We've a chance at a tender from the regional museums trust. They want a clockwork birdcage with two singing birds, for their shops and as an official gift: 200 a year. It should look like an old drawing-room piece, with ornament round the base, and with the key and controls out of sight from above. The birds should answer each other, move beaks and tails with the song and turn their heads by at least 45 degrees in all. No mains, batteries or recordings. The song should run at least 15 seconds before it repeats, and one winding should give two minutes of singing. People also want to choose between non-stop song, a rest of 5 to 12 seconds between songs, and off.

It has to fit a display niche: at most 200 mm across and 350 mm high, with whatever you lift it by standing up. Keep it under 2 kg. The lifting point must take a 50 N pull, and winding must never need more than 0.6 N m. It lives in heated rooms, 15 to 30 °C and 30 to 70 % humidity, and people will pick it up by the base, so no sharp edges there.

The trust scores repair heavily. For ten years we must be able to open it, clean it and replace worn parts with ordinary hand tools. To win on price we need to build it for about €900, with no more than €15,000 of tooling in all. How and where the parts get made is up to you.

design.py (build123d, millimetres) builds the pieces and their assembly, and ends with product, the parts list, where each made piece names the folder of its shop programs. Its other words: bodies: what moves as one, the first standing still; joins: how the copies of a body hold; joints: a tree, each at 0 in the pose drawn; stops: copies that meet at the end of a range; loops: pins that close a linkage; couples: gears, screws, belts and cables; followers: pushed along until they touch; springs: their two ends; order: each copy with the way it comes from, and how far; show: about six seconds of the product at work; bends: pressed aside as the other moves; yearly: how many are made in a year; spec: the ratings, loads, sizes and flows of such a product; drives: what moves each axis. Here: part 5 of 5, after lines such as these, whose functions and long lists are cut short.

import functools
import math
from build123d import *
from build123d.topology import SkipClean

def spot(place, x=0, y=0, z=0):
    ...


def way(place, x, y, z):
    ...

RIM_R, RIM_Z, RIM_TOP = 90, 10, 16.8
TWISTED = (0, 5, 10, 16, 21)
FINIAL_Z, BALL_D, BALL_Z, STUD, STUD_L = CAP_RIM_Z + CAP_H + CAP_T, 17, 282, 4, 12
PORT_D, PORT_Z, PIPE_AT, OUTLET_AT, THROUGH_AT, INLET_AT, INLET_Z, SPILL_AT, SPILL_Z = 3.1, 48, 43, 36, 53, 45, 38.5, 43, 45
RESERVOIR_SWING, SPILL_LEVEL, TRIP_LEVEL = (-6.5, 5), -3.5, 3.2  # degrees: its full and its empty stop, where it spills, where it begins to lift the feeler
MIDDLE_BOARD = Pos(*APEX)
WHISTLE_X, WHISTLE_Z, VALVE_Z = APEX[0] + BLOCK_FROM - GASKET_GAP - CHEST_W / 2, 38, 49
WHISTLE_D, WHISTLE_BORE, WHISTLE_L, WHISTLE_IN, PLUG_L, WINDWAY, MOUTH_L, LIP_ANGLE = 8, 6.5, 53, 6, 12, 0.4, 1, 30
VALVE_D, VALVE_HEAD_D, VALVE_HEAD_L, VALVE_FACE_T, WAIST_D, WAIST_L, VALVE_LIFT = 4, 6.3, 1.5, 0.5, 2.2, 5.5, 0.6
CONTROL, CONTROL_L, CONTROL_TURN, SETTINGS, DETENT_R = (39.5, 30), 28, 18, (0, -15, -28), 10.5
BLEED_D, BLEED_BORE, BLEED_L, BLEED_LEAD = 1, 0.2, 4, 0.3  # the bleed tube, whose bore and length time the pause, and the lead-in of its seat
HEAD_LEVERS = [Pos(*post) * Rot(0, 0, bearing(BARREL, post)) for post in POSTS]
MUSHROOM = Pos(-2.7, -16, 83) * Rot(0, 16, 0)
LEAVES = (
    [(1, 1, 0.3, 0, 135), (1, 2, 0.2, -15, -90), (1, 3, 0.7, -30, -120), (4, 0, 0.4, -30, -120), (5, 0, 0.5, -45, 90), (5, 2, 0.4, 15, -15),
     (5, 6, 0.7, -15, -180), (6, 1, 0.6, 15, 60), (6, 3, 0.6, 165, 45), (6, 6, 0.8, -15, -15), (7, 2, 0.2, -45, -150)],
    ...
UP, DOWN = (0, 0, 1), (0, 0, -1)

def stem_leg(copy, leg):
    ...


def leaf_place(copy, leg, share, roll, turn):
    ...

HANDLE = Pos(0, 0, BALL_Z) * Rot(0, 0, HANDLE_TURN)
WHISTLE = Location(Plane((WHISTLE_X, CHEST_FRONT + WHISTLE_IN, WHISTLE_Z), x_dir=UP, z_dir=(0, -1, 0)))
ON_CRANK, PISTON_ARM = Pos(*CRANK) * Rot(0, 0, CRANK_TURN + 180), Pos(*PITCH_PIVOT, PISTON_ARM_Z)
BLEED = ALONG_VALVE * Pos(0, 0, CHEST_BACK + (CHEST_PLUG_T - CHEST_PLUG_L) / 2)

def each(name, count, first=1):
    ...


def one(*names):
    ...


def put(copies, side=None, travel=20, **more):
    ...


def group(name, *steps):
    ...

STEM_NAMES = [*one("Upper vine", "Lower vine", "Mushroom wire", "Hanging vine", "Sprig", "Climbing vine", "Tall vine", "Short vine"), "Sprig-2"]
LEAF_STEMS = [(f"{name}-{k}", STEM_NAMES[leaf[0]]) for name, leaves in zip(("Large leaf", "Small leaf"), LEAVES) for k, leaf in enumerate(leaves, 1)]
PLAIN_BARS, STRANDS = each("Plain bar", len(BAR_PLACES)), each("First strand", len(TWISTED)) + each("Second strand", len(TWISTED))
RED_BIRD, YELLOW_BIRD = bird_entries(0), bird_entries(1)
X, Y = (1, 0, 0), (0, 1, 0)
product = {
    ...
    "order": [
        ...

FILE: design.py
        group("chest", put("Valve chest-1"), put("@air valve", Y, 40), put("@chest plug", Y, 5), put("Valve spring-1", (0, -1, 0), 18), put("Lock nut-1", (0, -1, 0), 6), put("Valve pad-1", (0, -1, 0), 5),
              put("@whistle", (0, -1, 0), 12), put("@piston", (0, -1, 0), 20)),
        put("@chest", (-1, 0, 0), 10),
        put(["Chest screw-1", *each("Chest dowel", 2)], DOWN, 15),
        group("winding arbor", put("Winding arbor-1"), put("Arbor hook-1", (0, -1, 0), 5)),
        group("barrel", put("Barrel-1"), put("Barrel hook-1", (0, -1, 0), 5), put("@winding arbor", DOWN, 30), put("Mainspring-1", in_place="wound"), put("Barrel lid-1", DOWN, 20),
              put("Ratchet-1", DOWN, 15), put("Pitch cam-1", UP, 20)),
        put("@barrel", UP, 50),
        group("pitch lever", put("Pitch arbor-1"), put("Piston arm-1", UP, 25), put("Clamp screw-3", (0, -1, 0), 6), put("Pitch lever-1", UP, 15)),
        put("@pitch lever", UP, 10),
        put("Valve cam-1", UP, 20),
        group("valve lever", put("Valve arbor-1"), put("Valve lever-1", UP, 15)),
        put("@valve lever", UP, 10),
        put("Beak cam-1", UP, 20),
        put(each("Cam screw", 2), UP, 15),
        put("Reservoir spring-1", UP, 30),
        group("feeler", put("Feeler arbor-1"), put("Feeler-1", UP, 20)),
        put("@feeler", UP, 15),
        put(each("Lever spring", 2), UP, 10),
        put("Upper plate-1", UP, 10),
        put(each("Plate screw", 3), UP, 10),
        put(one("Head cam", "Crank"), UP, 5),
        put(["Cam washer-1", "Pivot bush-3"], UP, 5),
        put("Set screw-3", way(ON_CRANK, *X), 5),
        put("Pump link-1", UP, 5),
        put(["Head cam screw-1", "Pivot screw-3", "Link pin-1"], UP, 15),
        group("perch", put("Flange-1"), put("Perch post-1", UP, 60), put("Crossbar-1", UP, 15), *RED_BIRD["frame"]),
        group("low post", put("Flange-2"), put("Low post-1", UP, 6), *YELLOW_BIRD["frame"]),
        group("floor", put("Floor plate-1"), put(each("Floor pillar", 3), DOWN, 5), put(each("Floor screw", 3), UP, 10), put("Floor pad-1", UP, 5), put("Floor cloth-1", UP, 5),
              put(["@perch", "@low post"], UP, 15), put(each("Flange screw", 2), path=[[0, 0, 10], [0, 70, 0]]), put(each("Flange screw", 2, 3), UP, 10),
              *YELLOW_BIRD["order"], *RED_BIRD["order"], put(each("Head lever", 2), DOWN, 10),
              *[put(f"Clamp screw-{k}", way(place, 0, -1, 0), 6) for k, place in enumerate(HEAD_LEVERS, 1)]),
        put("@floor", UP, 60),
        put(each("Spacer", 6), DOWN, 5),
        group("bottom", put("Bottom plate-1"), put(each("Foot", 3), DOWN, 5), put(each("Foot screw", 3), UP, 10)),
        put("@bottom", DOWN, 20),
        put(each("Bottom screw", 6), DOWN, 10),
        group("key", put("Key hub-1"), put("Key wings-1", DOWN, 12)),
        put("@key", DOWN, 10),
        *YELLOW_BIRD["dress"], *RED_BIRD["dress"],  # once the movement has run and the beaks are set
        *[put(stem, in_place="wound") for stem in STEM_NAMES],
        put("Mushroom stalk-1", (stem_leg(2, -2)[1] - stem_leg(2, -2)[0]).normalized(), 8), put("Mushroom cap-1", way(MUSHROOM, *UP), 4),
        put("Berry-1", (stem_leg(4, -2)[1] - stem_leg(4, -2)[0]).normalized(), 6),
        *[put(leaf, way(leaf_place(*place), *UP), 3) for (leaf, _), place in zip(LEAF_STEMS, LEAVES[0] + LEAVES[1])],
        put("Base shell-1", UP, 170),
        *[group(f"twisted bar {k}", put(f"First strand-{k}"), put(f"Second strand-{k}", in_place="wound")) for k in range(1, len(TWISTED) + 1)],
        group("cage", put("Hoop-1"), put(PLAIN_BARS, UP, 130), *[put(f"@twisted bar {k}", UP, 130) for k in range(1, len(TWISTED) + 1)], put("Cage ring-1", DOWN, 10),
              put("Cap washer-1", DOWN, 200), put("Cap-1", UP, 10), put("Finial-1", UP, 15), put("Finial nut-1", DOWN, 200), put("Carrying ring-1", path=[list(way(HANDLE, 0, BALL_D / 2, 0)), list(way(HANDLE, 20, 0, 0))])),
        put("@cage", UP, 110),
        put(each("Ring screw", 4), UP, 10),
    ],
    "show": [{"move": {"key": 180}, "seconds": 0.7}, {"move": {"barrel": 175, "reservoir": SPILL_LEVEL}, "seconds": 2, "steady": True},
             {"move": {"barrel": 360}, "seconds": 2, "steady": True}, {"move": {"control": SETTINGS[1]}, "seconds": 0.3},
             {"move": {"reservoir": TRIP_LEVEL + 1.3}, "seconds": 1}, {"move": {"control": SETTINGS[-1]}, "seconds": 0.3}],
    "spec": {"size": [2 * RIM_R, 2 * RIM_R, 290], "grams": 1550,
             "loads": [{"joint": "key", "newton_metres": 0.6}, {"on": "Carrying ring-1", "newtons": 50, "way": list(UP)}],
             "flows": [{"of": "air", "bar": 0.01, "in": list(spot(MIDDLE_BOARD, OUTLET_AT, -1.5, VALVE_Z)), "out": list(spot(WHISTLE, z=PLUG_L + MOUTH_L / 2)),
                        "open": {"air valve": VALVE_LIFT}, "shut": {"air valve": 0}},
                       {"of": "air", "bar": 0.01, "in": list(spot(MIDDLE_BOARD, OUTLET_AT, -1.5, VALVE_Z)), "out": list(spot(BLEED, z=BLEED_L / 2 - BLEED_BORE)),
                        "open": {"air valve": 0}, "bore": BLEED_BORE}]},
}
